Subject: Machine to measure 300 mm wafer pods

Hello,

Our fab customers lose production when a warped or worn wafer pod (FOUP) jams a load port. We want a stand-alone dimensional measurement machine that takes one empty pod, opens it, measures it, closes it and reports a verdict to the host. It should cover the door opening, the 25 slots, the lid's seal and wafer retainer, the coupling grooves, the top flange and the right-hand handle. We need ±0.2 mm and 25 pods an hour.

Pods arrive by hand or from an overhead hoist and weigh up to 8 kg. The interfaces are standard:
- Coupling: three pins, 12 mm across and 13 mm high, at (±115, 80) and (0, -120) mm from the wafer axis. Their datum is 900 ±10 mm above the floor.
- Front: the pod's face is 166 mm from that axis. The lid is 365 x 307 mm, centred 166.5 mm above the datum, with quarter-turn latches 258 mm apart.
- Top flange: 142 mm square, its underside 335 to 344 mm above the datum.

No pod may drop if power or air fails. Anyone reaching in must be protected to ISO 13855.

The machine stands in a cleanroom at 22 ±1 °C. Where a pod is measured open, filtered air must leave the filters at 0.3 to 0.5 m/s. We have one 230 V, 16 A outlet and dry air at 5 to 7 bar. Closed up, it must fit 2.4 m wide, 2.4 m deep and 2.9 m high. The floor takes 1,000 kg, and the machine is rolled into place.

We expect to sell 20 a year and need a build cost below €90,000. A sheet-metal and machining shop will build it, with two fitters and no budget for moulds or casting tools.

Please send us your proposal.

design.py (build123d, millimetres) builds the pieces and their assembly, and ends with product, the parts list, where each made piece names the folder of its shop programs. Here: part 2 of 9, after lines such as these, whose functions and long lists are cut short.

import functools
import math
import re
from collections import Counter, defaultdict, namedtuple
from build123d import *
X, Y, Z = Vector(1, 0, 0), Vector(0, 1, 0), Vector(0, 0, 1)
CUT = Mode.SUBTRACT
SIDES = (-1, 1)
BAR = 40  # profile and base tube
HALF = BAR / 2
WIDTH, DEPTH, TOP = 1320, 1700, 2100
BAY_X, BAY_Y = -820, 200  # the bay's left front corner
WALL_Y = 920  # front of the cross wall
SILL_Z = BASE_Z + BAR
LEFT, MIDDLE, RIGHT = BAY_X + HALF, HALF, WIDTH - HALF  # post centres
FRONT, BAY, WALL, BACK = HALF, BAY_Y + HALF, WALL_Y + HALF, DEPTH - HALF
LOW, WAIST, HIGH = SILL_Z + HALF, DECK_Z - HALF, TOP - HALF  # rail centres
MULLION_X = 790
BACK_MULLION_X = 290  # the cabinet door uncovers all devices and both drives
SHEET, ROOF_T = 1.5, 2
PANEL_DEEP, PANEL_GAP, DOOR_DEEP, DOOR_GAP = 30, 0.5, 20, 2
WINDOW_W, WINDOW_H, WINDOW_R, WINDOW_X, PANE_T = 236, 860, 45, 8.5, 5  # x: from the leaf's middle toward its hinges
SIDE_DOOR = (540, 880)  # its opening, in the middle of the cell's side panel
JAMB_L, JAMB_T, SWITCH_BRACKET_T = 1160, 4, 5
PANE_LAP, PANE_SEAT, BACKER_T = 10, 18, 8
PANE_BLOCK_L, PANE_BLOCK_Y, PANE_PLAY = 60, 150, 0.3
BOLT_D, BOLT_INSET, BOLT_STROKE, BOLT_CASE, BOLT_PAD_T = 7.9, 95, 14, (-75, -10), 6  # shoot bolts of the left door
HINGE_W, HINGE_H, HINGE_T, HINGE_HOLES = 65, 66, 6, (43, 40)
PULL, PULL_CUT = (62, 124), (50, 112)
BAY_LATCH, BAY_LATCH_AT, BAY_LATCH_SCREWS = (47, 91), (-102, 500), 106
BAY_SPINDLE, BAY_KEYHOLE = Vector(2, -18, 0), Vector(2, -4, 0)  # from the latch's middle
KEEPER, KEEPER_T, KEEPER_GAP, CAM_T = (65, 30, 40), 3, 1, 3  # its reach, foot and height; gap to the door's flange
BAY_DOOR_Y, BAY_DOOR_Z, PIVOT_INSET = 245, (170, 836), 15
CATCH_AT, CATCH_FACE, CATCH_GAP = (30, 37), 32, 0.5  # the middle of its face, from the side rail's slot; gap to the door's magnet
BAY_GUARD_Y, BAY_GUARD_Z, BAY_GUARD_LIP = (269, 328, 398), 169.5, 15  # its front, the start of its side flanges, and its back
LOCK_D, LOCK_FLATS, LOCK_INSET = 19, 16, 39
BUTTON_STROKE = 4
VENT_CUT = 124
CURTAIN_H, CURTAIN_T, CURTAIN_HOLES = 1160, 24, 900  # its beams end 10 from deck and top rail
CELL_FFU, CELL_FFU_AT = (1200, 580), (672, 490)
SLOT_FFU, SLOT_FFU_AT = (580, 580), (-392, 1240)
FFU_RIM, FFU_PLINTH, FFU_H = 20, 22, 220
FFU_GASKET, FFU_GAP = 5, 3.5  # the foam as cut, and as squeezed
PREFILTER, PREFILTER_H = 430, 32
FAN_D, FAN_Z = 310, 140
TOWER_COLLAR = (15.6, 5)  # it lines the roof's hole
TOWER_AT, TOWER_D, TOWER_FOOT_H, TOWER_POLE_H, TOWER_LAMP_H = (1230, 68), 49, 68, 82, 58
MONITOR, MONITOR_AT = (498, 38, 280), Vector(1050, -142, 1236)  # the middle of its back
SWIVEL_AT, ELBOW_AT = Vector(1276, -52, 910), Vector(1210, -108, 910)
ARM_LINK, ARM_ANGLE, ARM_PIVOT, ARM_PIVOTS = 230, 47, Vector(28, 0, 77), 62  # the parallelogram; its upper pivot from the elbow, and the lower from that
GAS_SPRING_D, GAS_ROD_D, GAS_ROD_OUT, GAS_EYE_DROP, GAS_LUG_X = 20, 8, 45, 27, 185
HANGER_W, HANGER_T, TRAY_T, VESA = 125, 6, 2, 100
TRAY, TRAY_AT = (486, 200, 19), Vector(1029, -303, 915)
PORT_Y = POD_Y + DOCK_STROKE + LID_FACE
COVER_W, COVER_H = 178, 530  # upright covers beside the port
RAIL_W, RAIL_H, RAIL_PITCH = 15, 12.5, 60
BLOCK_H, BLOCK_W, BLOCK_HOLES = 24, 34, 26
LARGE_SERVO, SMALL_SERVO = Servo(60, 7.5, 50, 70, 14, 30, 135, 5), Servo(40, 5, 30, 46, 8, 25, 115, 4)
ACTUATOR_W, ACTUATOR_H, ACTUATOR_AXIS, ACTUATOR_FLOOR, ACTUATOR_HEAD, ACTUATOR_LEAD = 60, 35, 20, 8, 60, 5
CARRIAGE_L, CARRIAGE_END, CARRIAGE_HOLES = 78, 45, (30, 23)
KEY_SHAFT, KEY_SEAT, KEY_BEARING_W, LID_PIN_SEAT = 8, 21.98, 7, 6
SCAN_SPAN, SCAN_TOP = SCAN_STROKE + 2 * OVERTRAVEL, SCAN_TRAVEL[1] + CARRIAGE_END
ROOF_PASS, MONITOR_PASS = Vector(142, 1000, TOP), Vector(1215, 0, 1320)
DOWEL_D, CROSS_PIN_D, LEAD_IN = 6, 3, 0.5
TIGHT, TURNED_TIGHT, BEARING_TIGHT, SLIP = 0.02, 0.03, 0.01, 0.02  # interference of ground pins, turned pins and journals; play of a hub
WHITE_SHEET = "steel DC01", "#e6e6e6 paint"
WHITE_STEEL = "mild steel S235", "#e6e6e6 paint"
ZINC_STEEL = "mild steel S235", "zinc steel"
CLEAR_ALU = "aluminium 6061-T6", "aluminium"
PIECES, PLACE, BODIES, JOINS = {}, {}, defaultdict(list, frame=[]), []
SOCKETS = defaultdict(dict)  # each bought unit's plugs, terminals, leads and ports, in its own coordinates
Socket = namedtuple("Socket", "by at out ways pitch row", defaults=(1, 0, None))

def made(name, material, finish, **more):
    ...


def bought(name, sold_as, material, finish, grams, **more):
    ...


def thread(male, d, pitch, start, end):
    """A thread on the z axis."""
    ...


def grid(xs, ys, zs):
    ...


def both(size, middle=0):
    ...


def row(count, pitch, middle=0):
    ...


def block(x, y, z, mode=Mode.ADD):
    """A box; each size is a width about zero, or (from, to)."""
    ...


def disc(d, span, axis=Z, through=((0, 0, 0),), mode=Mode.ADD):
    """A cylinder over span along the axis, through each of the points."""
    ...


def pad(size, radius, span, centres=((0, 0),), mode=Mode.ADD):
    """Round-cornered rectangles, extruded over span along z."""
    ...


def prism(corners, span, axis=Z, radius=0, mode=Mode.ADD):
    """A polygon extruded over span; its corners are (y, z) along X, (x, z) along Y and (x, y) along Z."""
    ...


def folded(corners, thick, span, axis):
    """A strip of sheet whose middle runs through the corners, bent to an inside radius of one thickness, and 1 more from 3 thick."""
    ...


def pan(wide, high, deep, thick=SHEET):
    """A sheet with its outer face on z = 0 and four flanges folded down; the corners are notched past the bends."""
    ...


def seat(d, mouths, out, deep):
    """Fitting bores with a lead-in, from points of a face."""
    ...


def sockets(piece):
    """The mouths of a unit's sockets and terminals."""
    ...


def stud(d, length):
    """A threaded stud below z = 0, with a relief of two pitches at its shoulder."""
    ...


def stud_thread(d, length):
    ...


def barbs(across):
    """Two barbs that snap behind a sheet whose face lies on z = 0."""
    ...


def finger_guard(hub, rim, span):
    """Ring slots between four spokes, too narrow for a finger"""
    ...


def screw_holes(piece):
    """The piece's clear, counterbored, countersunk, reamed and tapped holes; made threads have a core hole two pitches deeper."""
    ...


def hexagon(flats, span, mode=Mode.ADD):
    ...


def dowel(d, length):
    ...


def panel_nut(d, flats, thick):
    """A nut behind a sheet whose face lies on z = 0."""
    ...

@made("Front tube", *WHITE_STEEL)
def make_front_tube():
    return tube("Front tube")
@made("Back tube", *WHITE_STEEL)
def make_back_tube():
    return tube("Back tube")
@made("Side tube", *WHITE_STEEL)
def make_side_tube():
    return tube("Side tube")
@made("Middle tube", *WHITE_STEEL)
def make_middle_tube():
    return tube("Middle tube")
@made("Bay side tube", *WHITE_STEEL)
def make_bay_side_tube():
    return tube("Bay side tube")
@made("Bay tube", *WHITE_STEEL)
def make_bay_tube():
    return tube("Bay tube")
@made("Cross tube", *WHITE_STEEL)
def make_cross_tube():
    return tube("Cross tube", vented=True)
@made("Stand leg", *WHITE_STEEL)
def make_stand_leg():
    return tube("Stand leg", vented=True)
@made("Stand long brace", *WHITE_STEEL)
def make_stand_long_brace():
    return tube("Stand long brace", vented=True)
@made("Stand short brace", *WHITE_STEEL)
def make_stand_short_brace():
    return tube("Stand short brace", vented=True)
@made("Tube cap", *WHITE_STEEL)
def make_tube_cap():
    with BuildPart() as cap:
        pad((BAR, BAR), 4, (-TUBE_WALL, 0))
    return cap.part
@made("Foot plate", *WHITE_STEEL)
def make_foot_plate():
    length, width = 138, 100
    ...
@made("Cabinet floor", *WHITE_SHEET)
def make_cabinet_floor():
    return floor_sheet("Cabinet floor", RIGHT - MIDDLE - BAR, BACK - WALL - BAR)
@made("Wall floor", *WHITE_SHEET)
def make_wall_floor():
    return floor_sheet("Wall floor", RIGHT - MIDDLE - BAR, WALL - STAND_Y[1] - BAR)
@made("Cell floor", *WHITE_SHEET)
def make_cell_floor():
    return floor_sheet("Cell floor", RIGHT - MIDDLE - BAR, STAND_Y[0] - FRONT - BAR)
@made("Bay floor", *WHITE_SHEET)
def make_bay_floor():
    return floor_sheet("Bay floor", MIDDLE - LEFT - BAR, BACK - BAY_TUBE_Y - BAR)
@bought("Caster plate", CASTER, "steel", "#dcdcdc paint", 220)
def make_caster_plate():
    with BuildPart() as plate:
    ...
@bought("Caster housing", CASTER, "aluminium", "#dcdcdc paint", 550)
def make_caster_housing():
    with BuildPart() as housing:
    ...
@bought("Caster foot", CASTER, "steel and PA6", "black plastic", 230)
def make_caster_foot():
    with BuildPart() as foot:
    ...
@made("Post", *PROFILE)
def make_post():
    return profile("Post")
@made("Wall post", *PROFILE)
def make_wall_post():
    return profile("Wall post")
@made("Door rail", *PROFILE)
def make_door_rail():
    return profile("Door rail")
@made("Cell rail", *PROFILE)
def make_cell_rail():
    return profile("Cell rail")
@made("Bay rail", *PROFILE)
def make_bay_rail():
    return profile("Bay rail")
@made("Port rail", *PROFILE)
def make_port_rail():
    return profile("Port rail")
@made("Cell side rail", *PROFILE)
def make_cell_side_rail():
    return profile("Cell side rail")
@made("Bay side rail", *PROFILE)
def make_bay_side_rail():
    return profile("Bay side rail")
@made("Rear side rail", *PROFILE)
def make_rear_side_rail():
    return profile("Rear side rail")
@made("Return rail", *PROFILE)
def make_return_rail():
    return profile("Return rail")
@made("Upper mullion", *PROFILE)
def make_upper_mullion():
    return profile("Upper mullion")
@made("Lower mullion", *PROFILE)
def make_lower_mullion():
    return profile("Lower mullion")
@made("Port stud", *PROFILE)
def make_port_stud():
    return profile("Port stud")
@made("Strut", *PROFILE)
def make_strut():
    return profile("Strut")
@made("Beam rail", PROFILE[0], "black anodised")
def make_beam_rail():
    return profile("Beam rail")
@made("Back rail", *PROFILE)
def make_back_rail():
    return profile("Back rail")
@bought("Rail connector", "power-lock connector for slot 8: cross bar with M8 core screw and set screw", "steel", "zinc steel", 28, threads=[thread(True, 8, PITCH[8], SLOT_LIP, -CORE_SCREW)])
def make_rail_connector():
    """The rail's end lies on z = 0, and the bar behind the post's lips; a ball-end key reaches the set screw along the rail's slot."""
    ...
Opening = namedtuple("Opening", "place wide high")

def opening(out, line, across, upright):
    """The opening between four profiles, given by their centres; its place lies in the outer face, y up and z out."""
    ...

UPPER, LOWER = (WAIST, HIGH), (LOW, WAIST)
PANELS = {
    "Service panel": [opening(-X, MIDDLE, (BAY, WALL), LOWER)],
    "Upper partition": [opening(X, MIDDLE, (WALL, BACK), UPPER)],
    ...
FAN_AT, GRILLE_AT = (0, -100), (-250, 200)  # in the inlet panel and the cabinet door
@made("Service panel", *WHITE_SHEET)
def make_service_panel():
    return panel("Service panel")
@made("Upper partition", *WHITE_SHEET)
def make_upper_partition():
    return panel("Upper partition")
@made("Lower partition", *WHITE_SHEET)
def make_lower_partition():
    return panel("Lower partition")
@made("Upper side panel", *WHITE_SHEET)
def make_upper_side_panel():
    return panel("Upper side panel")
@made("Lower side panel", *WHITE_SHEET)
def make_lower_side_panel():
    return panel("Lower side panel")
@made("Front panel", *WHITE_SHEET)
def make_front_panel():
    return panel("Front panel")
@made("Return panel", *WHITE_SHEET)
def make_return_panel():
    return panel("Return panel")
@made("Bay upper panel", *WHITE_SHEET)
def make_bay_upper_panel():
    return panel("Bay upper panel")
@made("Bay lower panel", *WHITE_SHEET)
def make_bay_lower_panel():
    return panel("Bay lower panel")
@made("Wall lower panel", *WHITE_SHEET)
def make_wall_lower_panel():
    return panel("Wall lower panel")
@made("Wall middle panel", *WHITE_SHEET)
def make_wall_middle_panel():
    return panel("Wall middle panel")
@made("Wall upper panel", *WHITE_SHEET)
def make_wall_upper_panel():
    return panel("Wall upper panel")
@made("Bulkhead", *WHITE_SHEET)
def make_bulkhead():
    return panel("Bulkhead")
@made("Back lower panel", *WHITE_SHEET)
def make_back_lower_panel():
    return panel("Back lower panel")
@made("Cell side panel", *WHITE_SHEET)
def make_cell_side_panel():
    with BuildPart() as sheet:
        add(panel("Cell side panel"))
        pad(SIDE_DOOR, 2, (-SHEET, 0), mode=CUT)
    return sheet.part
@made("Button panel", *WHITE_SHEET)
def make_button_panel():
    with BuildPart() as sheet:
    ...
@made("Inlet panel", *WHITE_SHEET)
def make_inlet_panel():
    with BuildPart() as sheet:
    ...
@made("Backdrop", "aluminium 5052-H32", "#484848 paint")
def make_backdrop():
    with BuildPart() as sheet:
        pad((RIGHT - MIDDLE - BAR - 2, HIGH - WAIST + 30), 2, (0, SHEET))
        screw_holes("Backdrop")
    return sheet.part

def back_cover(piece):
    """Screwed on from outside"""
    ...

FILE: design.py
@made("Optics cover", *WHITE_SHEET)
def make_optics_cover():
    return back_cover("Optics cover")


@made("Back upper panel", *WHITE_SHEET)
def make_back_upper_panel():
    return back_cover("Back upper panel")


ROOF_INSET = 6


def air_window(size, centre):
    pad((size[0] - 2 * FFU_RIM - 12, size[1] - 2 * FFU_RIM - 12), 5, (0, ROOF_T), [centre], CUT)


@made("Cell roof", *WHITE_SHEET)
def make_cell_roof():
    with BuildPart() as sheet:
        block((ROOF_INSET, WIDTH - ROOF_INSET), (ROOF_INSET, WALL_Y + ROOF_INSET - 1), (0, ROOF_T))
        air_window(CELL_FFU, CELL_FFU_AT)
        with Locations(TOWER_AT):
            Hole(TOWER_COLLAR[0] / 2 + 0.2)
        screw_holes("Cell roof")
    return sheet.part


@made("Rear roof", *WHITE_SHEET)
def make_rear_roof():
    with BuildPart() as sheet:
        block((BAY_X + ROOF_INSET, WIDTH - ROOF_INSET), (ROOF_INSET, DEPTH - WALL_Y - ROOF_INSET), (0, ROOF_T))
        air_window(SLOT_FFU, (SLOT_FFU_AT[0], SLOT_FFU_AT[1] - WALL_Y))
        screw_holes("Rear roof")
    return sheet.part


@made("Port cover", "steel DC01", "#c4c4c4 paint")
def make_port_cover():
    with BuildPart() as cover:
        pan(COVER_W, COVER_H, WALL_Y - PORT_Y)
        screw_holes("Port cover")
    return cover.part


COVER_SPACER, SPACER_FLATS, SPACER_STUD = WALL_Y - PORT_Y - SHEET, 13, (6, 10)


@made("Cover spacer", "stainless steel 303", "stainless steel", threads=[stud_thread(*SPACER_STUD)])
def make_cover_spacer():
    with BuildPart() as spacer:
        hexagon(SPACER_FLATS, (0, COVER_SPACER))
        stud(*SPACER_STUD)
        screw_holes("Cover spacer")
    return spacer.part


# ---------------------------------------------------------------- Doors

Door = namedtuple("Door", "piece opening side hinges pull lock swing")  # side: that of the hinges; the rest from the opening's middle
MEETING_X = (MIDDLE + MULLION_X) / 2
DOORS = {
    "side door": Door("Side door", Opening(PANELS["Cell side panel"][0].place, *SIDE_DOOR), 1, both(400), (-175, 0), 0, 175),
    "left door": Door("Left door", opening(-Y, FRONT, (MIDDLE, MEETING_X + HALF), UPPER), -1, both(555), (145.5, 0), None, 175),
    "right door": Door("Right door", opening(-Y, FRONT, (MEETING_X - HALF, MULLION_X), UPPER), 1, both(555), (-145.5, 0), 90, 90),
    "lower door": Door("Lower door", opening(-Y, FRONT, (MIDDLE, MULLION_X), LOWER), 1, both(296), (-256, 0), 0, 160),
    "lower side door": Door("Lower side door", opening(X, RIGHT, (FRONT, WALL), LOWER), 1, both(285), (-335, 0), 0, 175),
    "cabinet door": Door("Cabinet door", opening(Y, BACK, (BACK_MULLION_X, RIGHT), LOWER), 1, both(296), (-376, 0), 0, 165),
}
GLAZED = ("right door", "left door")
INTERLOCKED = (*GLAZED, "side door")  # these open on moving axes; the others take a key, and all terminals behind them are finger-safe


def door_leaf(name):
    door = DOORS[name]
    with BuildPart() as leaf:
        pan(door.opening.wide - 2 * DOOR_GAP, door.opening.high - 2 * DOOR_GAP, DOOR_DEEP)
        pad((PULL_CUT[0] + 0.4, PULL_CUT[1] + 0.4), 2, (-SHEET, 0), [door.pull], CUT)
        if name in GLAZED:
            pad((WINDOW_W, WINDOW_H), WINDOW_R, (-SHEET, 0), [(door.side * WINDOW_X, 0)], CUT)
        if name == "cabinet door":
            pad((VENT_CUT + 0.4, VENT_CUT + 0.4), 1, (-SHEET, 0), [GRILLE_AT], CUT)
        if door.lock is None:  # the bolts pass through its flanges
            block(both(5, door.opening.wide / 2 - BOLT_INSET), door.opening.high, (-DOOR_DEEP, 5 - DOOR_DEEP), CUT)
        else:
            with BuildSketch():
                with Locations((door.side * (LOCK_INSET - door.opening.wide / 2), door.lock)):
                    Circle(LOCK_D / 2 + 0.1)
                    Rectangle(2 * LOCK_D, LOCK_FLATS + 0.2, mode=Mode.INTERSECT)
            extrude(amount=-SHEET, mode=CUT)
        screw_holes(door.piece)
    return leaf.part


@made("Left door", *WHITE_SHEET)
def make_left_door():
    return door_leaf("left door")


@made("Right door", *WHITE_SHEET)
def make_right_door():
    return door_leaf("right door")


@made("Lower door", *WHITE_SHEET)
def make_lower_door():
    return door_leaf("lower door")


@made("Side door", *WHITE_SHEET)
def make_side_door():
    return door_leaf("side door")


@made("Lower side door", *WHITE_SHEET)
def make_lower_side_door():
    return door_leaf("lower side door")


@made("Cabinet door", *WHITE_SHEET)
def make_cabinet_door():
    return door_leaf("cabinet door")


BAY_DOOR_AT = Vector((LEFT + MIDDLE) / 2, BAY_DOOR_Y, sum(BAY_DOOR_Z) / 2)
BAY_DOOR_LATCH = BAY_LATCH_AT[0] - BAY_DOOR_AT.X, BAY_LATCH_AT[1] - BAY_DOOR_AT.Z
BAY_DOOR_PIVOT = LEFT + HALF + PIVOT_INSET - BAY_DOOR_AT.X, 0, -DOOR_DEEP / 2


@made("Bay door", *WHITE_SHEET)
def make_bay_door():
    high = BAY_DOOR_Z[1] - BAY_DOOR_Z[0]
    with BuildPart() as leaf:
        pan(MIDDLE - LEFT - BAR - 10, high, DOOR_DEEP)
        pad((BAY_LATCH[0] + 0.4, BAY_LATCH[1] + 0.4), 2, (-SHEET, 0), [BAY_DOOR_LATCH], CUT)
        disc(6.3, both(high / 2), Y, [BAY_DOOR_PIVOT], CUT)
        screw_holes("Bay door")
    return leaf.part


@made("Bay guard", *WHITE_SHEET)
def make_bay_guard():
    """It closes the lid lift's room from below, between the bay door and the base; its front corners clear pivot and catch"""
    (front, wide, back), half, middle = BAY_GUARD_Y, (MIDDLE - LEFT - BAR) / 2 - PANEL_GAP, SHEET / 2
    foot = SILL_Z - BAY_GUARD_Z
    with BuildPart() as guard:
        folded([(front + middle, BAY_GUARD_LIP), (front + middle, middle), (wide, middle)], SHEET, (26 - half, half - 50), X)
        block((0, half - 12), (front + 4, wide), (0, SHEET))
        folded([(wide, middle), (back - middle, middle), (back - middle, foot)], SHEET, both(half - 4), X)
        folded([(middle - half, -18), (middle - half, middle), (half - middle, middle), (half - middle, -18)], SHEET, (wide, back - 4), Y)
        screw_holes("Bay guard")
    return guard.part


@made("Pivot block", *CLEAR_ALU)
def make_pivot_block():
    with BuildPart() as pivot:
        block((-PIVOT_INSET, 7), (-12, 70), (-20, 0))
        seat(DOWEL_D - TIGHT, [(0, 0, 0)], Z, 20)
        screw_holes("Pivot block")
    return pivot.part


def make_pivot_pin():
    return dowel(DOWEL_D, 32)


PIECES["Pivot pin"] = {"bought": "ISO2338 6x32"}
PIVOT_SPACER = 12, WAIST - 10 - BAY_DOOR_Z[1] - 0.3


@made("Pivot spacer", "acetal (POM)", "white plastic")
def make_pivot_spacer():
    with BuildPart() as spacer:
        disc(PIVOT_SPACER[0], (0, PIVOT_SPACER[1]))
        Hole(3.05)
    return spacer.part


SOCKETS["Door catch"] = {"lead": Socket("M8 4", (-20, 35, 17), -X)}


@bought("Door catch", "magnetic door catch 30 N with coded safety contact, 24 V, 2 NC", "PBT", "dark grey plastic", 85)
def make_door_catch():
    """The door's flange stops on its shoulder, and its face reaches in to the magnet."""
    across, up = (both(CATCH_FACE / 2, middle) for middle in CATCH_AT)
    with BuildPart() as catch:
        block((-60, 0), (-15, up[1]), (0, 8))
        block((-20, 0), (12, up[1]), (0, across[1]))
        block((0, DOOR_DEEP - SHEET - MAGNET_PAD_T - MAGNET_H - CATCH_GAP), up, across)
        sockets("Door catch")
        screw_holes("Door catch")
    return catch.part


PANE = (WINDOW_W + 2 * PANE_LAP, WINDOW_H + 2 * PANE_LAP)


@made("Front pane", "PC ESD", "dark grey clear")
def make_front_pane():
    with BuildPart() as sheet:
        pad(PANE, 4, (0, PANE_T))
    return sheet.part


@made("Front pane seat", *WHITE_STEEL)
def make_front_pane_seat():
    """Welded inside the door, it takes one end of the pane and stops the frame's screws"""
    with BuildPart() as strip:
        pad((PANE[0] + 16, 2 * PANE_SEAT), 3, (0, PANE_T))
        block(PANE[0] + 2 * PANE_PLAY, (-PANE_SEAT, PANE_PLAY), (0, PANE_T), CUT)
        screw_holes("Front pane seat")
    return strip.part


@made("Front pane block", *WHITE_STEEL)
def make_front_pane_block():
    """Welded beside the pane's long edges, it takes one more of the frame's screws"""
    with BuildPart() as strip:
        pad((PANE_SEAT, PANE_BLOCK_L), 3, (0, PANE_T))
        screw_holes("Front pane block")
    return strip.part


@made("Front pane frame", *WHITE_SHEET)
def make_front_pane_frame():
    with BuildPart() as frame:
        pad([v + 2 * PANE_SEAT for v in PANE], 8, (0, ROOF_T))
        pad((2 * PANE_SEAT, 2 * PANE_BLOCK_Y - PANE_BLOCK_L), 5, (0, ROOF_T), grid(both(PANE[0] / 2 + PANE_SEAT), 0, 0), CUT)  # clears pull and lock
        pad((WINDOW_W, WINDOW_H), WINDOW_R, (0, ROOF_T), mode=CUT)
        screw_holes("Front pane frame")
    return frame.part


@made("Door jamb", *WHITE_STEEL)
def make_door_jamb():
    """An angle along each side of the side door: one carries the hinges, the lock's cam turns behind the other"""
    middle = -SHEET - JAMB_T / 2
    with BuildPart() as jamb:
        folded([(JAMB_T / 2, -DOOR_DEEP), (JAMB_T / 2, middle), (BAR, middle)], JAMB_T, both(JAMB_L / 2), Y)
        screw_holes("Door jamb")
    return jamb.part


@made("Switch bracket", *WHITE_STEEL)
def make_switch_bracket():
    """Its origin is under the side door's switch"""
    top, foot, web = SWITCH_BRACKET_T / 2, BAR - SHEET - SWITCH_BRACKET_T / 2, 26
    with BuildPart() as bracket:
        folded([(-12, top), (web, top), (web, foot), (web + 30, foot)], SWITCH_BRACKET_T, both(25), X)
        screw_holes("Switch bracket")
    return bracket.part


HINGE, KNUCKLE = "die-cast hinge 65 x 66 for 40 profile", 30
HINGE_AXIS = [(0, 0, HINGE_T)]


def hinge_plate(side):
    pad((HINGE_W / 2 - HINGE_T - 0.5, HINGE_H), 2, (0, HINGE_T), [(side * (HINGE_W / 2 + HINGE_T + 0.5) / 2, 0)])


@bought("Hinge frame leaf", HINGE, "zinc", "#b8b8b8 paint", 85)
def make_hinge_frame_leaf():
    with BuildPart() as leaf:
        hinge_plate(-1)
        for end in SIDES:
            span = end * KNUCKLE / 2, end * HINGE_H / 2
            disc(2 * HINGE_T - 1, span, Y, HINGE_AXIS)
            block((-10, 0), span, (1, HINGE_T))
        disc(5, both(KNUCKLE / 2), Y, HINGE_AXIS)
        screw_holes("Hinge frame leaf")
    return leaf.part


@bought("Hinge door leaf", HINGE, "zinc", "#b8b8b8 paint", 75)
def make_hinge_door_leaf():
    with BuildPart() as leaf:
        hinge_plate(1)
        disc(2 * HINGE_T - 1, both(KNUCKLE / 2 - 0.1), Y, HINGE_AXIS)
        block((0, 10), KNUCKLE - 0.2, (1, HINGE_T))
        disc(5.1, both(KNUCKLE), Y, HINGE_AXIS, CUT)
        screw_holes("Hinge door leaf")
    return leaf.part


@made("Hinge backer", *ZINC_STEEL)
def make_hinge_backer():
    with BuildPart() as plate:
        pad((20, 60), 3, (-BACKER_T, 0))
        screw_holes("Hinge backer")
    return plate.part


def flush_pull(size, cut):
    deep, wall = 17, 2
    with BuildPart() as pull:
        pad(size, 3, (0, wall))
        chamfer(pull.edges().group_by(Axis.Z)[-1], 1)
        pad(cut, 2, (-deep, 0))
        pad((cut[0] - 14, cut[1] - 14), 4, (0, wall), mode=CUT)
        pad((cut[0] - 2 * wall, cut[1] - 2 * wall), 1, (wall - deep, 0), mode=CUT)
        barbs(cut[1])
    return pull.part


@bought("Flush pull", "snap-in flush pull 62 x 124", "ABS", "black plastic", 38)
def make_flush_pull():
    return flush_pull(PULL, PULL_CUT)


TURN_LATCH = "flush quarter-turn latch 47 x 91 with finger pocket, wing lever, detents and key lock, cam 48"
TURN_LATCH_BACK = -DOOR_DEEP - KEEPER_GAP - KEEPER_T
TURN_CAM_Z, KEY_PLUG, KEY_PLUG_L = (TURN_LATCH_BACK - 0.3 - CAM_T, TURN_LATCH_BACK - 0.3), 10, 14


@bought("Bay latch case", TURN_LATCH, "PA6-GF30", "black plastic", 65)
def make_bay_latch_case():
    wide, high = BAY_LATCH
    with BuildPart() as case:
        pad(BAY_LATCH, 2, (-17, 0.5))
        pad((16, BAY_LATCH_SCREWS + 14), 4, (-SHEET - 9, -SHEET))  # ears
        disc(18, (TURN_LATCH_BACK, 0), through=[BAY_SPINDLE])
        pad((wide - 8, 36), 3, (-15, 1), [(0, high / 2 - 22)], CUT)
        disc(10.1, (TURN_LATCH_BACK, 1), through=[BAY_SPINDLE], mode=CUT)
        disc(KEY_PLUG, (-KEY_PLUG_L, 1), through=[BAY_KEYHOLE], mode=CUT)
        screw_holes("Bay latch case")
    return case.part


@bought("Bay latch lever", TURN_LATCH, "zinc", "chrome", 40)
def make_bay_latch_lever():
    with BuildPart() as lever:
        prism([(12, 5), (-25, 3), (-25, -22), (-17, -22), (-14, -12)], (0.7, 8), radius=2.5)
        fillet(lever.edges().group_by(Axis.Z)[-1], 1.5)
        disc(13, (0.7, 9))
        disc(10, (TURN_CAM_Z[1], 1))
        block(7, 7, TURN_CAM_Z)
    return lever.part


@bought("Bay latch lock", TURN_LATCH, "zinc", "chrome", 8)
def make_bay_latch_lock():
    with BuildPart() as plug:
        disc(KEY_PLUG, (-KEY_PLUG_L, 3))
        block(1.2, 5, (-8, 3), CUT)  # keyway
    return plug.part


@bought("Bay latch cam", TURN_LATCH, "mild steel", "zinc steel", 18)
def make_bay_latch_cam():
    with BuildPart() as cam:
        pad((56, 16), 7, TURN_CAM_Z, [(20, 0)])
        block(7, 7, TURN_CAM_Z, CUT)
    return cam.part


@made("Latch keeper", *WHITE_STEEL)
def make_latch_keeper():
    """An angle on the service panel; the cam of the bay door's latch turns behind it"""
    (reach, foot, high), middle = KEEPER, KEEPER_T / 2
    with BuildPart() as keeper:
        folded([(-middle, reach), (-middle, middle), (-foot, middle)], KEEPER_T, both(high / 2), Y)
    return keeper.part


LOCK = "cam lock 19 x 20, head 32, cam 48, keyed alike"


@bought("Lock barrel", LOCK, "zinc", "chrome", 38, threads=[thread(True, LOCK_D, 1, -DOOR_DEEP, 0)])
def make_lock_barrel():
    with BuildPart() as barrel:
        disc(LOCK_D, (-DOOR_DEEP, 0))
        block(LOCK_D, LOCK_FLATS, (-DOOR_DEEP, 0), Mode.INTERSECT)
        disc(32, (0, 4))
        chamfer(barrel.edges().sort_by(Axis.Z)[-1], 2)
        Hole(6.55)
    return barrel.part


@bought("Lock plug", LOCK, "zinc", "chrome", 18)
def make_lock_plug():
    with BuildPart() as plug:
        disc(13, (-DOOR_DEEP - 0.3, 4))
        block(7, 7, (-DOOR_DEEP - 3.3, 0))
        block(2, 8, (-8, 4), CUT)  # keyway
    return plug.part


@bought("Lock nut", LOCK, "mild steel", "zinc steel", 4, threads=[thread(False, LOCK_D, 1, -SHEET - 3, -SHEET)])
def make_lock_nut():
    return panel_nut(LOCK_D, 22, 3)


@bought("Lock cam", LOCK, "mild steel", "zinc steel", 18)
def make_lock_cam():
    span = -DOOR_DEEP - 3.3, -DOOR_DEEP - 0.3
    with BuildPart() as cam:
        pad((56, 16), 7, span, [(20, 0)])
        block(7, 7, span, CUT)
    return cam.part


BOLT = "shoot bolt 8 x 14 with ball detents, case 36 x 65"
BOLT_FOOT, BOLT_KNOB = SHEET + BOLT_PAD_T - HALF, -30  # z runs along the bolt from the rail's face, y into the cell


@made("Bolt pad", *WHITE_STEEL)
def make_bolt_pad():
    with BuildPart() as plate:
        pad((40, BOLT_CASE[1] - BOLT_CASE[0]), 3, (0, BOLT_PAD_T))
        screw_holes("Bolt pad")
    return plate.part


@bought("Door bolt case", BOLT, "stainless steel", "stainless steel", 70)
def make_door_bolt_case():
    with BuildPart() as case:
        block(36, (BOLT_FOOT, BOLT_FOOT + 3), BOLT_CASE)
        block(14, (BOLT_FOOT, 7), BOLT_CASE)
        disc(BOLT_D + 0.1, BOLT_CASE, mode=CUT)
        block(6.2, (0, 7), (BOLT_KNOB - BOLT_STROKE - 3, BOLT_KNOB + 3), CUT)
        screw_holes("Door bolt case")
    return case.part


@bought("Door bolt", BOLT, "stainless steel", "stainless steel", 35)
def make_door_bolt():
    with BuildPart() as bolt:
        disc(BOLT_D, (BOLT_CASE[0] + BOLT_STROKE, BOLT_STROKE - 4))
        chamfer(bolt.edges().sort_by(Axis.Z)[-1], 1.5)
        disc(6, (0, 12), Y, [(0, 0, BOLT_KNOB)])
        disc(12, (12, 20), Y, [(0, 0, BOLT_KNOB)])
    return bolt.part


SOCKETS["Door switch"] = {"lead": Socket("lead", (0, -40, 8), Z)}


@bought("Door switch", "coded magnetic safety switch with 30 N latch, 24 V, 2 NC", "PBT", "dark grey plastic", 70)
def make_door_switch():
    with BuildPart() as switch:
        pad((50, 72), 3, (0, 8), [(0, -24)])
        block(36, (-58, -24), (-22, 0))
        screw_holes("Door switch")
    return switch.part


MAGNET_PAD_T, MAGNET_H, MAGNET_INSET = 5, 11, 42


@made("Magnet pad", *WHITE_STEEL)
def make_magnet_pad():
    with BuildPart() as plate:
        pad((40, 24), 3, (0, MAGNET_PAD_T))
        screw_holes("Magnet pad")
    return plate.part


@bought("Door magnet", "coded actuator 30 x 11 for a magnetic safety switch", "PBT", "dark grey plastic", 18)
def make_door_magnet():
    with BuildPart() as magnet:
        disc(30, (0, MAGNET_H))
        screw_holes("Door magnet")
    return magnet.part


SOCKETS["Light curtain bar"] = {name: Socket("M8 4", (0, y, CURTAIN_T), Z) for name, y in zip("AB", both(CURTAIN_H / 2 - 65))}


@bought("Light curtain bar", "slim light curtain bar, 14 mm resolution, 1160 high without dead zone, 10 ms, type 4, 24 V", "aluminium", "#e6e6e6 paint", 740)
def make_light_curtain_bar():
    with BuildPart() as bar:
        pad((20, CURTAIN_H + 10), 2, (0, CURTAIN_T))
        block((9.5, 10), CURTAIN_H, (2, 14), CUT)
        sockets("Light curtain bar")
        screw_holes("Light curtain bar")
    return bar.part


# ---------------------------------------------------------------- Buttons, tower and fan units

BUTTON = "industrial push button 22 mm, momentary, 1 NO, lit 24 V"
STOP_BUTTON = "emergency stop button 22 mm, 32 mm head, twist release, 2 NC"
PANEL_THREAD = [thread(True, 22, 1.5, -14, -1)]


@bought("Button barrel", BUTTON, "PA66", "chrome", 14, threads=PANEL_THREAD)
@bought("Stop barrel", STOP_BUTTON, "PA66", "chrome", 14, threads=PANEL_THREAD)
def make_button_barrel():
    with BuildPart() as barrel:
        disc(34, (0, 6))
        chamfer(barrel.edges().sort_by(Axis.Z)[-1], 1)
        disc(22, (-18, 10))  # in front of the bezel it guides the cap
        disc(16, (-6, 10), mode=CUT)
    return barrel.part


@bought("Yellow cap", BUTTON, "PC", "#d6b53c plastic", 4)
@bought("Green cap", BUTTON, "PC", "#62b232 plastic", 4)
@bought("Blue cap", BUTTON, "PC", "#2d66b4 plastic", 4)
@bought("White cap", BUTTON, "PC", "white plastic", 4)
@bought("Stop cap", STOP_BUTTON, "PC", "#b82a2a plastic", 4)
def make_button_cap():
    with BuildPart() as cap:
        disc(32, (10, 19))
        fillet(cap.edges().sort_by(Axis.Z)[-1], 6)
        disc(22.4, (10, 10.5 + BUTTON_STROKE), mode=CUT)
        disc(15.8, (BUTTON_STROKE - 6, 15))
    return cap.part


@bought("Panel nut", "panel nut M22 x 1.5", "PA66", "grey plastic", 3, threads=[thread(False, 22, 1.5, -SHEET - 5, -SHEET)])
def make_panel_nut():
    return panel_nut(22, 27, 5)


SOCKETS["Button contacts"] = SOCKETS["Stop contacts"] = {"terminals": Socket("ferrule", (0, 0, -52), -Z, 4, 7)}


@bought("Button contacts", BUTTON, "PA66", "grey plastic", 30)
@bought("Stop contacts", STOP_BUTTON, "PA66", "grey plastic", 30)
def make_button_contacts():
    with BuildPart() as contacts:
        pad((30, 40), 2, (-52, -14))
        disc(22, (-18, -14), mode=CUT)
        sockets("Button contacts")
    return contacts.part


TOWER = "light tower 50 mm, 4 segments, folding foot, LED 24 V 4 W"
SOCKETS["Tower body"] = {"lead": Socket("lead", (0, 0, 0), -Z)}


@bought("Tower foot", TOWER, "PC", "white plastic", 90)
def make_tower_foot():
    with BuildPart() as foot:
        disc(52, (0, 40))
        with Locations((0, 0, 40)):
            Cone(26, 17, TOWER_FOOT_H - 40, align=(Align.CENTER, Align.CENTER, Align.MIN))
        disc(9, (-30, -20), Y, [(0, 0, 44), (0, 0, 18)], CUT)  # pivot and clamp screws
        disc(TOWER_COLLAR[0], (-TOWER_COLLAR[1], 0))
        disc(10, (-TOWER_COLLAR[1], TOWER_FOOT_H), mode=CUT)
        screw_holes("Tower foot")
    return foot.part


@bought("Tower pole", TOWER, "aluminium", "#8c8c8c paint", 50)
def make_tower_pole():
    with BuildPart() as pole:
        disc(28, (0, 46))
        chamfer(pole.edges().sort_by(Axis.Z)[-1], 3)
        disc(18, (0, TOWER_POLE_H))
        disc(10, (0, TOWER_POLE_H), mode=CUT)
    return pole.part


@bought("Tower body", TOWER, "PC", "white plastic", 70)
@bought("Blue lamp", TOWER, "PC", "#1268c8 plastic", 45)
@bought("Green lamp", TOWER, "PC", "#4cc21c plastic", 45)
@bought("Amber lamp", TOWER, "PC", "#dcb820 plastic", 45)
@bought("Red lamp", TOWER, "PC", "#cc2018 plastic", 45)
def make_tower_lamp():
    with BuildPart() as lamp:
        disc(TOWER_D, (0, TOWER_LAMP_H))
        chamfer(lamp.edges().filter_by(GeomType.CIRCLE), 0.8)
    return lamp.part


@bought("Tower cap", TOWER, "PC", "light grey plastic", 15)
def make_tower_cap():
    with BuildPart() as cap:
        disc(TOWER_D, (0, 21))
        fillet(cap.edges().sort_by(Axis.Z)[-1], 5)
    return cap.part


LARGE_FFU = "fan filter unit 1200 x 580, U15, 980 m3/h, with EC motor 230 V 170 W"
SMALL_FFU = "fan filter unit 580 x 580, U15, 460 m3/h, with EC motor 230 V 90 W"
FFU_STEP = 6  # the box stands out over the filter's frame
SOCKETS["Cell fan box"] = {name: Socket("M12 power 3", (ROOF_PASS.X - CELL_FFU_AT[0] - x, CELL_FFU[1] / 2 + 12, 50), Y) for name, x in (("in", 0), ("out", 30))}
SOCKETS["Slot fan box"] = {"in": Socket("M12 power 3", (SLOT_FFU[0] / 2 + 12, -240, 50), X)}


def ffu_rim(size, span):
    outside = [v - 2 * FFU_STEP for v in size]
    block(*outside, span)
    block(*(v - 2 * FFU_RIM for v in outside), span, CUT)


def ffu_gasket(piece, size):
    with BuildPart() as gasket:
        ffu_rim(size, (0, FFU_GASKET))
        screw_holes(piece)
    return gasket.part


def ffu_filter(piece, size):
    inside = [v - 2 * FFU_STEP - 2 * FFU_RIM for v in size]
    with BuildPart() as frame:
        ffu_rim(size, (0, 70))
        block(*inside, (10, 13))
        with Locations((0, 0, 35)), GridLocations(50, 1, int(inside[0] // 50), 1):
            Box(2, inside[1], 50)  # pleats
        screw_holes(piece)
    return frame.part


def ffu_box(piece, size):
    wall, rivet_z, rivet_pitch = 1.2, 127, 195
    with BuildPart() as box:
        pad(size, 2, (FFU_PLINTH, FFU_H))
        block(*(v - 2 * FFU_STEP for v in size), (0, 70), CUT)
        block(*(v - 2 * wall for v in size), (70, FFU_H - wall), CUT)
        finger_guard(90, 0.75 * FAN_D, (FFU_H - wall, FFU_H))
        block(60, size[1] - wall, (96, 100))  # motor bridge and stator
        disc(90, (100, FAN_Z - 0.3))
        disc(20, (100, FAN_Z + 30))
        rivets = grid(row(int(size[0] // rivet_pitch) + 1, rivet_pitch), 0, rivet_z) + grid(both(size[0] / 2 - 15), 0, (FFU_PLINTH + 14, FFU_H - 14))
        for side in SIDES:
            disc(8, (side * size[1] / 2, side * (size[1] / 2 + 1.5)), Y, rivets)
            grip = both(5, side * (size[0] / 2 - 18))  # carrying handles
            prism([(-60, FFU_H - 1), (60, FFU_H - 1), (60, FFU_H + 30), (50, FFU_H + 40), (-50, FFU_H + 40), (-60, FFU_H + 30)], grip, X)
            block(grip, 100, (FFU_H, FFU_H + 30), CUT)
        for socket in SOCKETS[piece].values():
            disc(20, (-12, 0), socket.out, [socket.at])
        sockets(piece)
    return box.part


@made("Cell filter gasket", "foam", "grey rubber")
def make_cell_filter_gasket():
    return ffu_gasket("Cell filter gasket", CELL_FFU)


@made("Slot filter gasket", "foam", "grey rubber")
def make_slot_filter_gasket():
    return ffu_gasket("Slot filter gasket", SLOT_FFU)


@bought("Cell filter", LARGE_FFU, "aluminium frame, glass fibre paper", "#c8c8c8 paint", 8100)
def make_cell_filter():
    return ffu_filter("Cell filter", CELL_FFU)


@bought("Slot filter", SMALL_FFU, "aluminium frame, glass fibre paper", "#c8c8c8 paint", 4200)
def make_slot_filter():
    return ffu_filter("Slot filter", SLOT_FFU)


@bought("Cell fan box", LARGE_FFU, "galvanised steel sheet", "#e6e6e6 paint", 15000)
def make_cell_fan_box():
    return ffu_box("Cell fan box", CELL_FFU)


@bought("Slot fan box", SMALL_FFU, "galvanised steel sheet", "#e6e6e6 paint", 8500)
def make_slot_fan_box():
    return ffu_box("Slot fan box", SLOT_FFU)


@bought("Cell fan", LARGE_FFU, "aluminium", "black", 3200)
@bought("Slot fan", SMALL_FFU, "aluminium", "black", 2600)
def make_fan():
    shroud = FFU_H - 8
    with BuildPart() as fan:
        with BuildSketch(Plane.XY.offset(FAN_Z)):
            with PolarLocations(0.4 * FAN_D, 7):
                Rectangle(0.26 * FAN_D, 2.5, rotation=55)
        extrude(amount=shroud - FAN_Z)
        disc(FAN_D, (shroud, shroud + 2))
        disc(0.72 * FAN_D, (shroud, shroud + 2), mode=CUT)
        disc(FAN_D, (FAN_Z, FAN_Z + 2.5))
        disc(92, (FAN_Z, FAN_Z + 40))
        disc(20.1, (FAN_Z, FAN_Z + 30.2), mode=CUT)
    return fan.part


@bought("Cell prefilter", LARGE_FFU, "aluminium frame, polyester mat", "#e6e6e6 paint", 600)
@bought("Slot prefilter", SMALL_FFU, "aluminium frame, polyester mat", "#e6e6e6 paint", 600)
def make_prefilter():
    with BuildPart() as mat:
        pad((PREFILTER, PREFILTER), 2, (FFU_H, FFU_H + PREFILTER_H))
        with Locations((0, 0, FFU_H + PREFILTER_H)), GridLocations(100, 100, 4, 4):
            Box(94, 94, 6, mode=CUT)
    return mat.part


# ---------------------------------------------------------------- Console

ARM = "gas-sprung monitor arm with friction pivots, VESA 100, 12 kg"
ARM_PLATE_Z, ARM_CAP_H = (-20, 120), 36  # from the swivel's foot
ARM_PLATE = (80, (-SWIVEL_AT.Y - 20, -SWIVEL_AT.Y))
ARM_EAR_T, ARM_EAR_H = 10, 30  # under each cap, for the outer screws
ARM_EAR = (70, (-SWIVEL_AT.Y - ARM_EAR_T, -SWIVEL_AT.Y))
ARM_W, ARM_BAR, ARM_PIN, ARM_POST, ARM_PLAY = 34, (20, 12), 6, 20, 0.1  # over the forks; the bars' section; pins and upright pivots

ARM_WAY = Vector(-math.cos(math.radians(ARM_ANGLE)), 0, math.sin(math.radians(ARM_ANGLE)))
WRIST_AT = ELBOW_AT + ARM_PIVOT + ARM_WAY * ARM_LINK  # its upper pivot
HEAD_AT, ARM_HEAD_D, ARM_HEAD_H, VESA_T = Vector(MONITOR_AT.X, ELBOW_AT.Y, MONITOR_AT.Z), 34, 46, 4  # on the tilt axis
GAS_EYE = Vector(-ARM_WAY.Z, ARM_WAY.X, 0) * GAS_EYE_DROP  # the rod's eye, in the upper bar's coordinates
GAS_L = GAS_LUG_X - GAS_EYE.X


@bought("Arm bracket", ARM, "aluminium", "#d4d4d4 paint", 700)
def make_arm_bracket():
    with BuildPart() as bracket:
        block(*ARM_PLATE, ARM_PLATE_Z)
        chamfer(bracket.edges().filter_by(Axis.Z).group_by(Axis.Y)[0], 5)
        block(*ARM_EAR, (ARM_PLATE_Z[0] - ARM_EAR_H, ARM_PLATE_Z[1] + ARM_EAR_H))
        disc(46, (0, 80))
        block(36, (0, ARM_PLATE[1][0]), (0, 74))
        disc(20.1, (0, 70), mode=CUT)
        screw_holes("Arm bracket")
    return bracket.part


@bought("Arm bracket cap", ARM, "ABS", "#808080 plastic", 25)
def make_arm_bracket_cap():
    with BuildPart() as cap:
        block(*ARM_PLATE, (0, ARM_CAP_H))
        chamfer(cap.edges().filter_by(Axis.Z).group_by(Axis.Y)[0], 5)
        block(*ARM_EAR, (0, ARM_EAR_H), CUT)
    return cap.part


@bought("Arm extension", ARM, "aluminium", "#d4d4d4 paint", 800)
def make_arm_extension():
    elbow = ELBOW_AT - SWIVEL_AT
    with BuildPart() as link:
        with BuildSketch(Plane.XY.offset(-ARM_PLAY)):
            SlotCenterPoint((elbow.X / 2, elbow.Y / 2), (0, 0), 50)
        extrude(amount=-48)
        disc(ARM_POST, (-1, 69))
        disc(ARM_POST + ARM_PLAY, (-45, 0), through=[elbow], mode=CUT)
    return link.part


def arm_fork(outline, room, pins):
    """Two cheeks with the pins between them; room: the x and z between which the bars swing."""
    prism(outline, both(ARM_W / 2), Y, radius=6)
    block(room[0], ARM_BAR[0] + 2 * ARM_PLAY, room[1], CUT)
    disc(ARM_PIN, both(ARM_W / 2), Y, pins)
    for side in SIDES:  # heads of the pivot screws
        disc(11, (side * ARM_W / 2, side * (ARM_W / 2 + 3)), Y, pins)
        disc(5, (side * (ARM_W / 2 + 0.5), side * (ARM_W / 2 + 3)), Y, pins, CUT)


@bought("Arm knuckle", ARM, "aluminium", "#c4c4c4 paint", 190)
def make_arm_knuckle():
    x, top = ARM_PIVOT.X, ARM_PIVOT.Z + 9
    with BuildPart() as knuckle:
        arm_fork([(-22, 0), (x + 18, 0), (x + 18, top - 22), (x + 8, top), (x - 8, top), (x - 8, 30)], ((-30, x + 10), (3, top)), [ARM_PIVOT - Z * z for z in (0, GAS_EYE_DROP, ARM_PIVOTS)])
        disc(46, (0, 3))
        disc(ARM_POST, (-44, 0))
    return knuckle.part


def arm_bar(lug):
    """x runs from pivot to pivot, z along the pins."""
    wide, thick = ARM_BAR
    with BuildPart() as bar:
        with BuildSketch():
            SlotCenterPoint((ARM_LINK / 2, 0), (0, 0), thick)
            Polygon(*lug, align=None)
            with Locations((0, 0), (ARM_LINK, 0)):
                Circle((ARM_PIN + ARM_PLAY) / 2, mode=CUT)
        extrude(amount=wide / 2, both=True)
    return bar.part


@bought("Monitor arm", ARM, "aluminium", "#d4d4d4 paint", 170)
def make_monitor_arm():
    """The upper bar, with a fork for the gas spring."""
    x, y = GAS_LUG_X, GAS_EYE.Y
    with BuildPart() as arm:
        add(arm_bar([(x - 8, 0), (x - 6, y - 6), (x + 6, y - 6), (x + 12, 0)]))
        block(both(15, x), (y - 7, -ARM_BAR[1] / 2), GAS_ROD_D + 2 * ARM_PLAY, CUT)
        disc(ARM_PIN, both(ARM_BAR[0] / 2), through=[(x, y, 0)])
    return arm.part


@bought("Arm stay", ARM, "aluminium", "#bcbcbc paint", 180)
def make_arm_stay():
    """The lower bar, deepened along its middle."""
    return arm_bar([(80, 0), (84, -11), (166, -11), (170, 0)])


@bought("Gas spring tube", ARM, "steel", "#707070 paint", 190)
def make_gas_spring_tube():
    """1000 N. Its origin is the rod's eye."""
    with BuildPart() as barrel:
        disc(GAS_SPRING_D, (GAS_ROD_OUT, GAS_L - 12), X)
        chamfer(barrel.edges().filter_by(GeomType.CIRCLE), 3)
        pad((24, 12), 5, both(GAS_ROD_D / 2), [(GAS_L - 6, 0)])
        disc(ARM_PIN + ARM_PLAY, both(GAS_ROD_D), through=[(GAS_L, 0, 0)], mode=CUT)
        disc(GAS_ROD_D + ARM_PLAY, (0, GAS_L - 30), X, mode=CUT)
    return barrel.part


@bought("Gas spring rod", ARM, "steel", "blackened steel", 55)
def make_gas_spring_rod():
    with BuildPart() as rod:
        disc(GAS_ROD_D, (0, GAS_L - 70), X)
        disc(14, both(ARM_BAR[0] / 2))
        disc(ARM_PIN + ARM_PLAY, both(ARM_BAR[0]), mode=CUT)
    return rod.part


@bought("Arm wrist", ARM, "aluminium", "#d4d4d4 paint", 270)
def make_arm_wrist():
    post = HEAD_AT - WRIST_AT
    top, foot = post.Z - ARM_HEAD_H - ARM_PLAY, -ARM_PIVOTS - 8
    with BuildPart() as wrist:
        arm_fork([(8, foot), (8, 9), (post.X, 9), (post.X, -35), (-8, foot)], ((-10, 10), (foot, 10)), [Z * 0, -Z * ARM_PIVOTS])
        disc(ARM_HEAD_D + 2, (-35, top), through=[(post.X, 0, 0)])
        disc(ARM_POST + ARM_PLAY, (top - 41, top), through=[(post.X, 0, 0)], mode=CUT)
    return wrist.part


@bought("Arm head", ARM, "aluminium", "#d4d4d4 paint", 130)
def make_arm_head():
    with BuildPart() as head:
        disc(ARM_HEAD_D, (-ARM_HEAD_H, -22))
        disc(ARM_POST, (-ARM_HEAD_H - 40, -ARM_HEAD_H))
        prism([(-12, -30), (12, -30), (12, 12), (-12, 12)], both(ARM_BAR[0] / 2), X, radius=8)
        disc(8 + ARM_PLAY, both(ARM_BAR[0]), X, mode=CUT)
    return head.part


@bought("Arm monitor plate", ARM, "aluminium", "#d4d4d4 paint", 170)
def make_arm_monitor_plate():  # VESA 100
    face = MONITOR_AT.Y + HANGER_T - HEAD_AT.Y
    with BuildPart() as plate:
        prism([(face, -16), (10, -10), (10, 10), (face, 16)], both(ARM_W / 2), X, radius=3)
        block(ARM_BAR[0] + 2 * ARM_PLAY, (face + VESA_T, 12), 40, CUT)
        disc(8, both(ARM_W / 2), X)
        block(VESA + 16, (face, face + VESA_T), VESA + 16)
        screw_holes("Arm monitor plate")
    return plate.part


@bought("Elbow cap", ARM, "ABS", "#303030 plastic", 15)
def make_elbow_cap():
    with BuildPart() as cap:
        disc(50, (-84, -48.1))
        fillet(cap.edges().sort_by(Axis.Z)[0], 20)
    return cap.part


SOCKETS["Monitor"] = {"video": Socket("HDMI", (160, 60, 12), X), "supply": Socket("barrel", (160, 30, 12), X)}


@bought("Monitor", "monitor 21.5 inch, VESA 100, 24 V 25 W", "ABS and glass", "#1e1e1e plastic", 2900)
def make_monitor():
    wide, deep, high = MONITOR
    with BuildPart() as monitor:
        pad((wide, high), 7, (deep - 14, deep))
        fillet(monitor.edges().group_by(Axis.Z)[-1], 2)
        pad((wide - 20, high - 18), 1, (deep - 0.6, deep), mode=CUT)
        pad((320, 200), 20, (0, deep - 14))
        sockets("Monitor")
        screw_holes("Monitor")
    return monitor.part


@made("Tray hanger", *WHITE_STEEL)
def make_tray_hanger():
    tray, knee = TRAY_AT - MONITOR_AT, -216
    with BuildPart() as hanger:
        folded([(HANGER_T / 2, 62), (HANGER_T / 2, knee), (-42, tray.Z - HANGER_T / 2), (tray.Y - 70, tray.Z - HANGER_T / 2)], HANGER_T, both(HANGER_W / 2), X)
        with BuildSketch(Plane.XZ):  # cable slot
            with Locations((0, -140)):
                SlotOverall(96, 48, rotation=90)
        extrude(amount=-HANGER_T, mode=CUT)
        screw_holes("Tray hanger")
    return hanger.part


@made("Keyboard tray", "steel DC01", "white paint")
def make_keyboard_tray():
    with BuildPart() as tray:
        pan(*TRAY, TRAY_T)
    return tray.part


@bought("Keyboard", "compact wireless keyboard", "ABS", "#505050 plastic", 320)
def make_keyboard():
    with BuildPart() as keyboard:
        pad((262, 125), 5, (0, 19))
        with Locations((0, 0, 20)), GridLocations(18, 19, 14, 6):
            Box(15.5, 16, 4)
    return keyboard.part


@bought("Mouse", "wireless mouse", "ABS", "#b0b0b0 plastic", 80)
def make_mouse():
    with BuildPart() as mouse:
        pad((58, 100), 27, (0, 30))
        fillet(mouse.edges().group_by(Axis.Z)[-1], 20)
        block(1, (8, 50), (22, 30), CUT)
        disc(18, both(3), X, [(0, 24, 23)])
    return mouse.part


# ---------------------------------------------------------------- Guides, motors and cylinders

GUIDE = "profile rail guide 15, low blocks with wipers, cleanroom grease, cut to length"
RAIL_LENGTH = {"Jaw rail": 170, "Short rail": 140, "Latch rail": 100}


def rail_section(span, play=0, mode=Mode.ADD, foot=(0, 0)):
    half = RAIL_W / 2 + play
    flank = [(half, 0), (half, 5), (half - 2, 7), (half, 9), (half, RAIL_H + play)]
    prism([(foot[0] + side * y, foot[1] + z) for side in SIDES for y, z in flank[::side]], span, X, mode=mode)


def guide_rail(piece):
    with BuildPart() as rail:
        rail_section(both(RAIL_LENGTH[piece] / 2))
        screw_holes(piece)
    return rail.part


@bought("Jaw rail", GUIDE, "steel", "steel", 210)
def make_jaw_rail():
    return guide_rail("Jaw rail")


@bought("Short rail", GUIDE, "steel", "steel", 175)
def make_short_rail():
    return guide_rail("Short rail")


@bought("Latch rail", GUIDE, "steel", "steel", 125)
def make_latch_rail():
    return guide_rail("Latch rail")


def guide_block(piece, length, nipple=0):
    """nipple: how far its grease nipple stands out."""
    with BuildPart() as runner:
        block(length - 17, BLOCK_W, (4.5, BLOCK_H))
        block(length, BLOCK_W - 1, (4.5, BLOCK_H - 0.7))  # end caps and wipers
        if nipple:
            disc(4, (length / 2, length / 2 + nipple), X, [(0, 0, BLOCK_H - 5)])
        rail_section(both(length / 2), 0.04, CUT)
        screw_holes(piece)
    return runner.part


@bought("Short block", GUIDE, "steel", "steel", 90)
def make_short_block():
    return guide_block("Short block", 40)


@bought("Long block", GUIDE, "steel", "steel", 150)
def make_long_block():
    return guide_block("Long block", 57, nipple=5.5)


def corners_on(circle):
    """Four points at 45 degrees on a bolt circle."""
    return grid(both(circle / math.sqrt(8)), both(circle / math.sqrt(8)), 0)


def servo_sockets(servo):
    return {name: Socket(by, (0, servo.flange / 2 + 10, z - servo.length), Y, row=Z) for name, by, z in (("power", "Micro-Fit 2x3", 38), ("encoder", "Micro-Fit 2x2", 12))}


def servo_case(piece, servo):
    with BuildPart() as case:
        block(servo.flange, servo.flange, (-servo.length, -servo.plate))
        chamfer(case.edges().filter_by(Axis.Z), servo.flange / 3)
        pad((servo.flange, servo.flange), 2, (-servo.plate, 0))
        disc(servo.pilot - 0.02, (0, 2.5))
        for socket in SOCKETS[piece].values():
            block(12, (0, socket.at[1]), both(9, socket.at[2]))
        sockets(piece)
        disc(servo.shaft + 0.1, (-30, 3), mode=CUT)
        disc(servo.shaft + 6.1, (-20.05, -9.95), mode=CUT)
        screw_holes(piece)
    return case.part


def servo_shaft(servo):
    with BuildPart() as shaft:
        disc(servo.shaft, (-29, servo.reach))
        chamfer(shaft.edges().sort_by(Axis.Z)[-1], 0.5)
        disc(servo.shaft + 6, (-20, -10))
    return shaft.part


MOTOR = "AC servo motor 400 W 230 V, 60 flange, 1.27 N m, 3000 rpm, absolute encoder, 24 V spring brake 1.3 N m, 20 ms"
BRAKE_MOTOR = "AC servo motor 100 W 230 V, 40 flange, 0.32 N m, 3000 rpm, absolute encoder, 24 V brake"
SOCKETS["Traverse motor case"], SOCKETS["Brake motor case"] = servo_sockets(LARGE_SERVO), servo_sockets(SMALL_SERVO)


@bought("Traverse motor case", MOTOR, "aluminium", "black", 1715)
def make_traverse_motor_case():
    return servo_case("Traverse motor case", LARGE_SERVO)


@bought("Traverse motor shaft", MOTOR, "steel", "steel", 85)
def make_traverse_motor_shaft():
    return servo_shaft(LARGE_SERVO)


@bought("Brake motor case", BRAKE_MOTOR, "aluminium", "#8a8a8a paint", 660)
def make_brake_motor_case():
    return servo_case("Brake motor case", SMALL_SERVO)


@bought("Brake motor shaft", BRAKE_MOTOR, "steel", "steel", 30)
def make_brake_motor_shaft():
    return servo_shaft(SMALL_SERVO)


def clamp_hub(d, span):
    """The slit and the screw's seat of a clamping hub."""
    block((0, d / 2), 0.8, span, CUT)
    disc(d / 5, (d / 6, d / 2), Y, [(0.35 * d, 0, sum(span) / 2)], CUT)


def coupling(d, length, screw_d, motor_d):
    with BuildPart() as body:
        disc(0.75 * d, both(length / 2))
        for z in row(3, length / 11):
            disc(d - 2, both(length / 40, z))
        for end, bore in zip(SIDES, (screw_d, motor_d)):
            disc(d, (end * length / 6, end * length / 2))
            disc(bore, (0, end * length / 2), mode=CUT)
            clamp_hub(d, (end * length / 4, end * length / 2))
    return body.part


@bought("Traverse coupling", "bellows coupling 32 x 40 with clamp hubs, bores 10 and 14", "aluminium", "aluminium", 60)
def make_traverse_coupling():
    return coupling(32, 40, 10, LARGE_SERVO.shaft)


@bought("Small coupling", "bellows coupling 20 x 26 with clamp hubs, bores 8 and 8", "aluminium", "aluminium", 15)
def make_small_coupling():
    return coupling(20, 26, 8, SMALL_SERVO.shaft)


def ring(bore, outside, width):
    with BuildPart() as race:
        disc(outside, (0, width))
        disc(bore, (0, width), mode=CUT)
    return race.part


def make_key_inner_ring():
    return ring(KEY_SHAFT, 12.5, KEY_BEARING_W)


def make_key_outer_ring():
    return ring(12.6, 22, KEY_BEARING_W)


PIECES.update({f"Key {race} ring": {"bought": "BEARING 608"} for race in ("inner", "outer")})

SCAN_ACTUATOR = "ball screw actuator 60 wide, screw 12 x 5, stroke 280, for a 40 flange motor"
LID_ACTUATOR = "ball screw actuator 60 wide, screw 12 x 5, stroke 410, for a 40 flange motor"
ACTUATOR_LINE = [(0, 0, ACTUATOR_AXIS)]


def carriage_section(span, play=0, mode=Mode.ADD):
    half = 19 + play
    flank = [(half, ACTUATOR_FLOOR + (0 if play else 1)), (half, 13), (half + 3, 16), (half, 19), (half, ACTUATOR_H)]
    prism([*flank, *[(-y, z) for y, z in flank[::-1]]], span, X, mode=mode)


def actuator_body(piece, stroke):
    length = stroke + 2 * CARRIAGE_END
    buffer = CARRIAGE_END - CARRIAGE_L / 2
    with BuildPart() as body:
        block((0, length), ACTUATOR_W, (0, 23))
        carriage_section((0, length), 0.04, CUT)
        block((length, length + 11), ACTUATOR_W, (0, 32))
        block((-ACTUATOR_HEAD, 0), SMALL_SERVO.flange, (0, 32))
        block((-ACTUATOR_HEAD, -18), SMALL_SERVO.flange, (0, SMALL_SERVO.flange))
        block((6 - ACTUATOR_HEAD, -18), 24, (7, SMALL_SERVO.flange), CUT)
        disc(SMALL_SERVO.pilot, (-ACTUATOR_HEAD, 6 - ACTUATOR_HEAD), X, ACTUATOR_LINE, CUT)
        disc(8.1, (-18, length + 9), X, ACTUATOR_LINE, CUT)
        for span in ((0, buffer), (length - buffer, length)):
            disc(8, span, X, grid(0, both(13), 26))
        screw_holes(piece)
    return body.part


def actuator_screw(stroke):
    length = stroke + 2 * CARRIAGE_END
    with BuildPart() as screw:
        disc(12, (0.05, length - 0.05), X, ACTUATOR_LINE)
        disc(8, (-33, length + 8), X, ACTUATOR_LINE)
    return screw.part


def actuator_carriage(piece):
    with BuildPart() as carriage:
        carriage_section(both(CARRIAGE_L / 2))
        for end in SIDES:
            block((end * 27, end * CARRIAGE_L / 2), ACTUATOR_W, (ACTUATOR_H - 2, ACTUATOR_H), CUT)
        disc(12.1, both(CARRIAGE_L / 2), X, ACTUATOR_LINE, CUT)
        screw_holes(piece)
    return carriage.part


@bought("Scan actuator", SCAN_ACTUATOR, "steel", "blackened steel", 2150)
def make_scan_actuator():
    return actuator_body("Scan actuator", SCAN_SPAN)


@bought("Scan screw", SCAN_ACTUATOR, "steel", "steel", 320)
def make_scan_screw():
    return actuator_screw(SCAN_SPAN)


@bought("Scan carriage", SCAN_ACTUATOR, "steel", "steel", 350)
def make_scan_carriage():
    return actuator_carriage("Scan carriage")
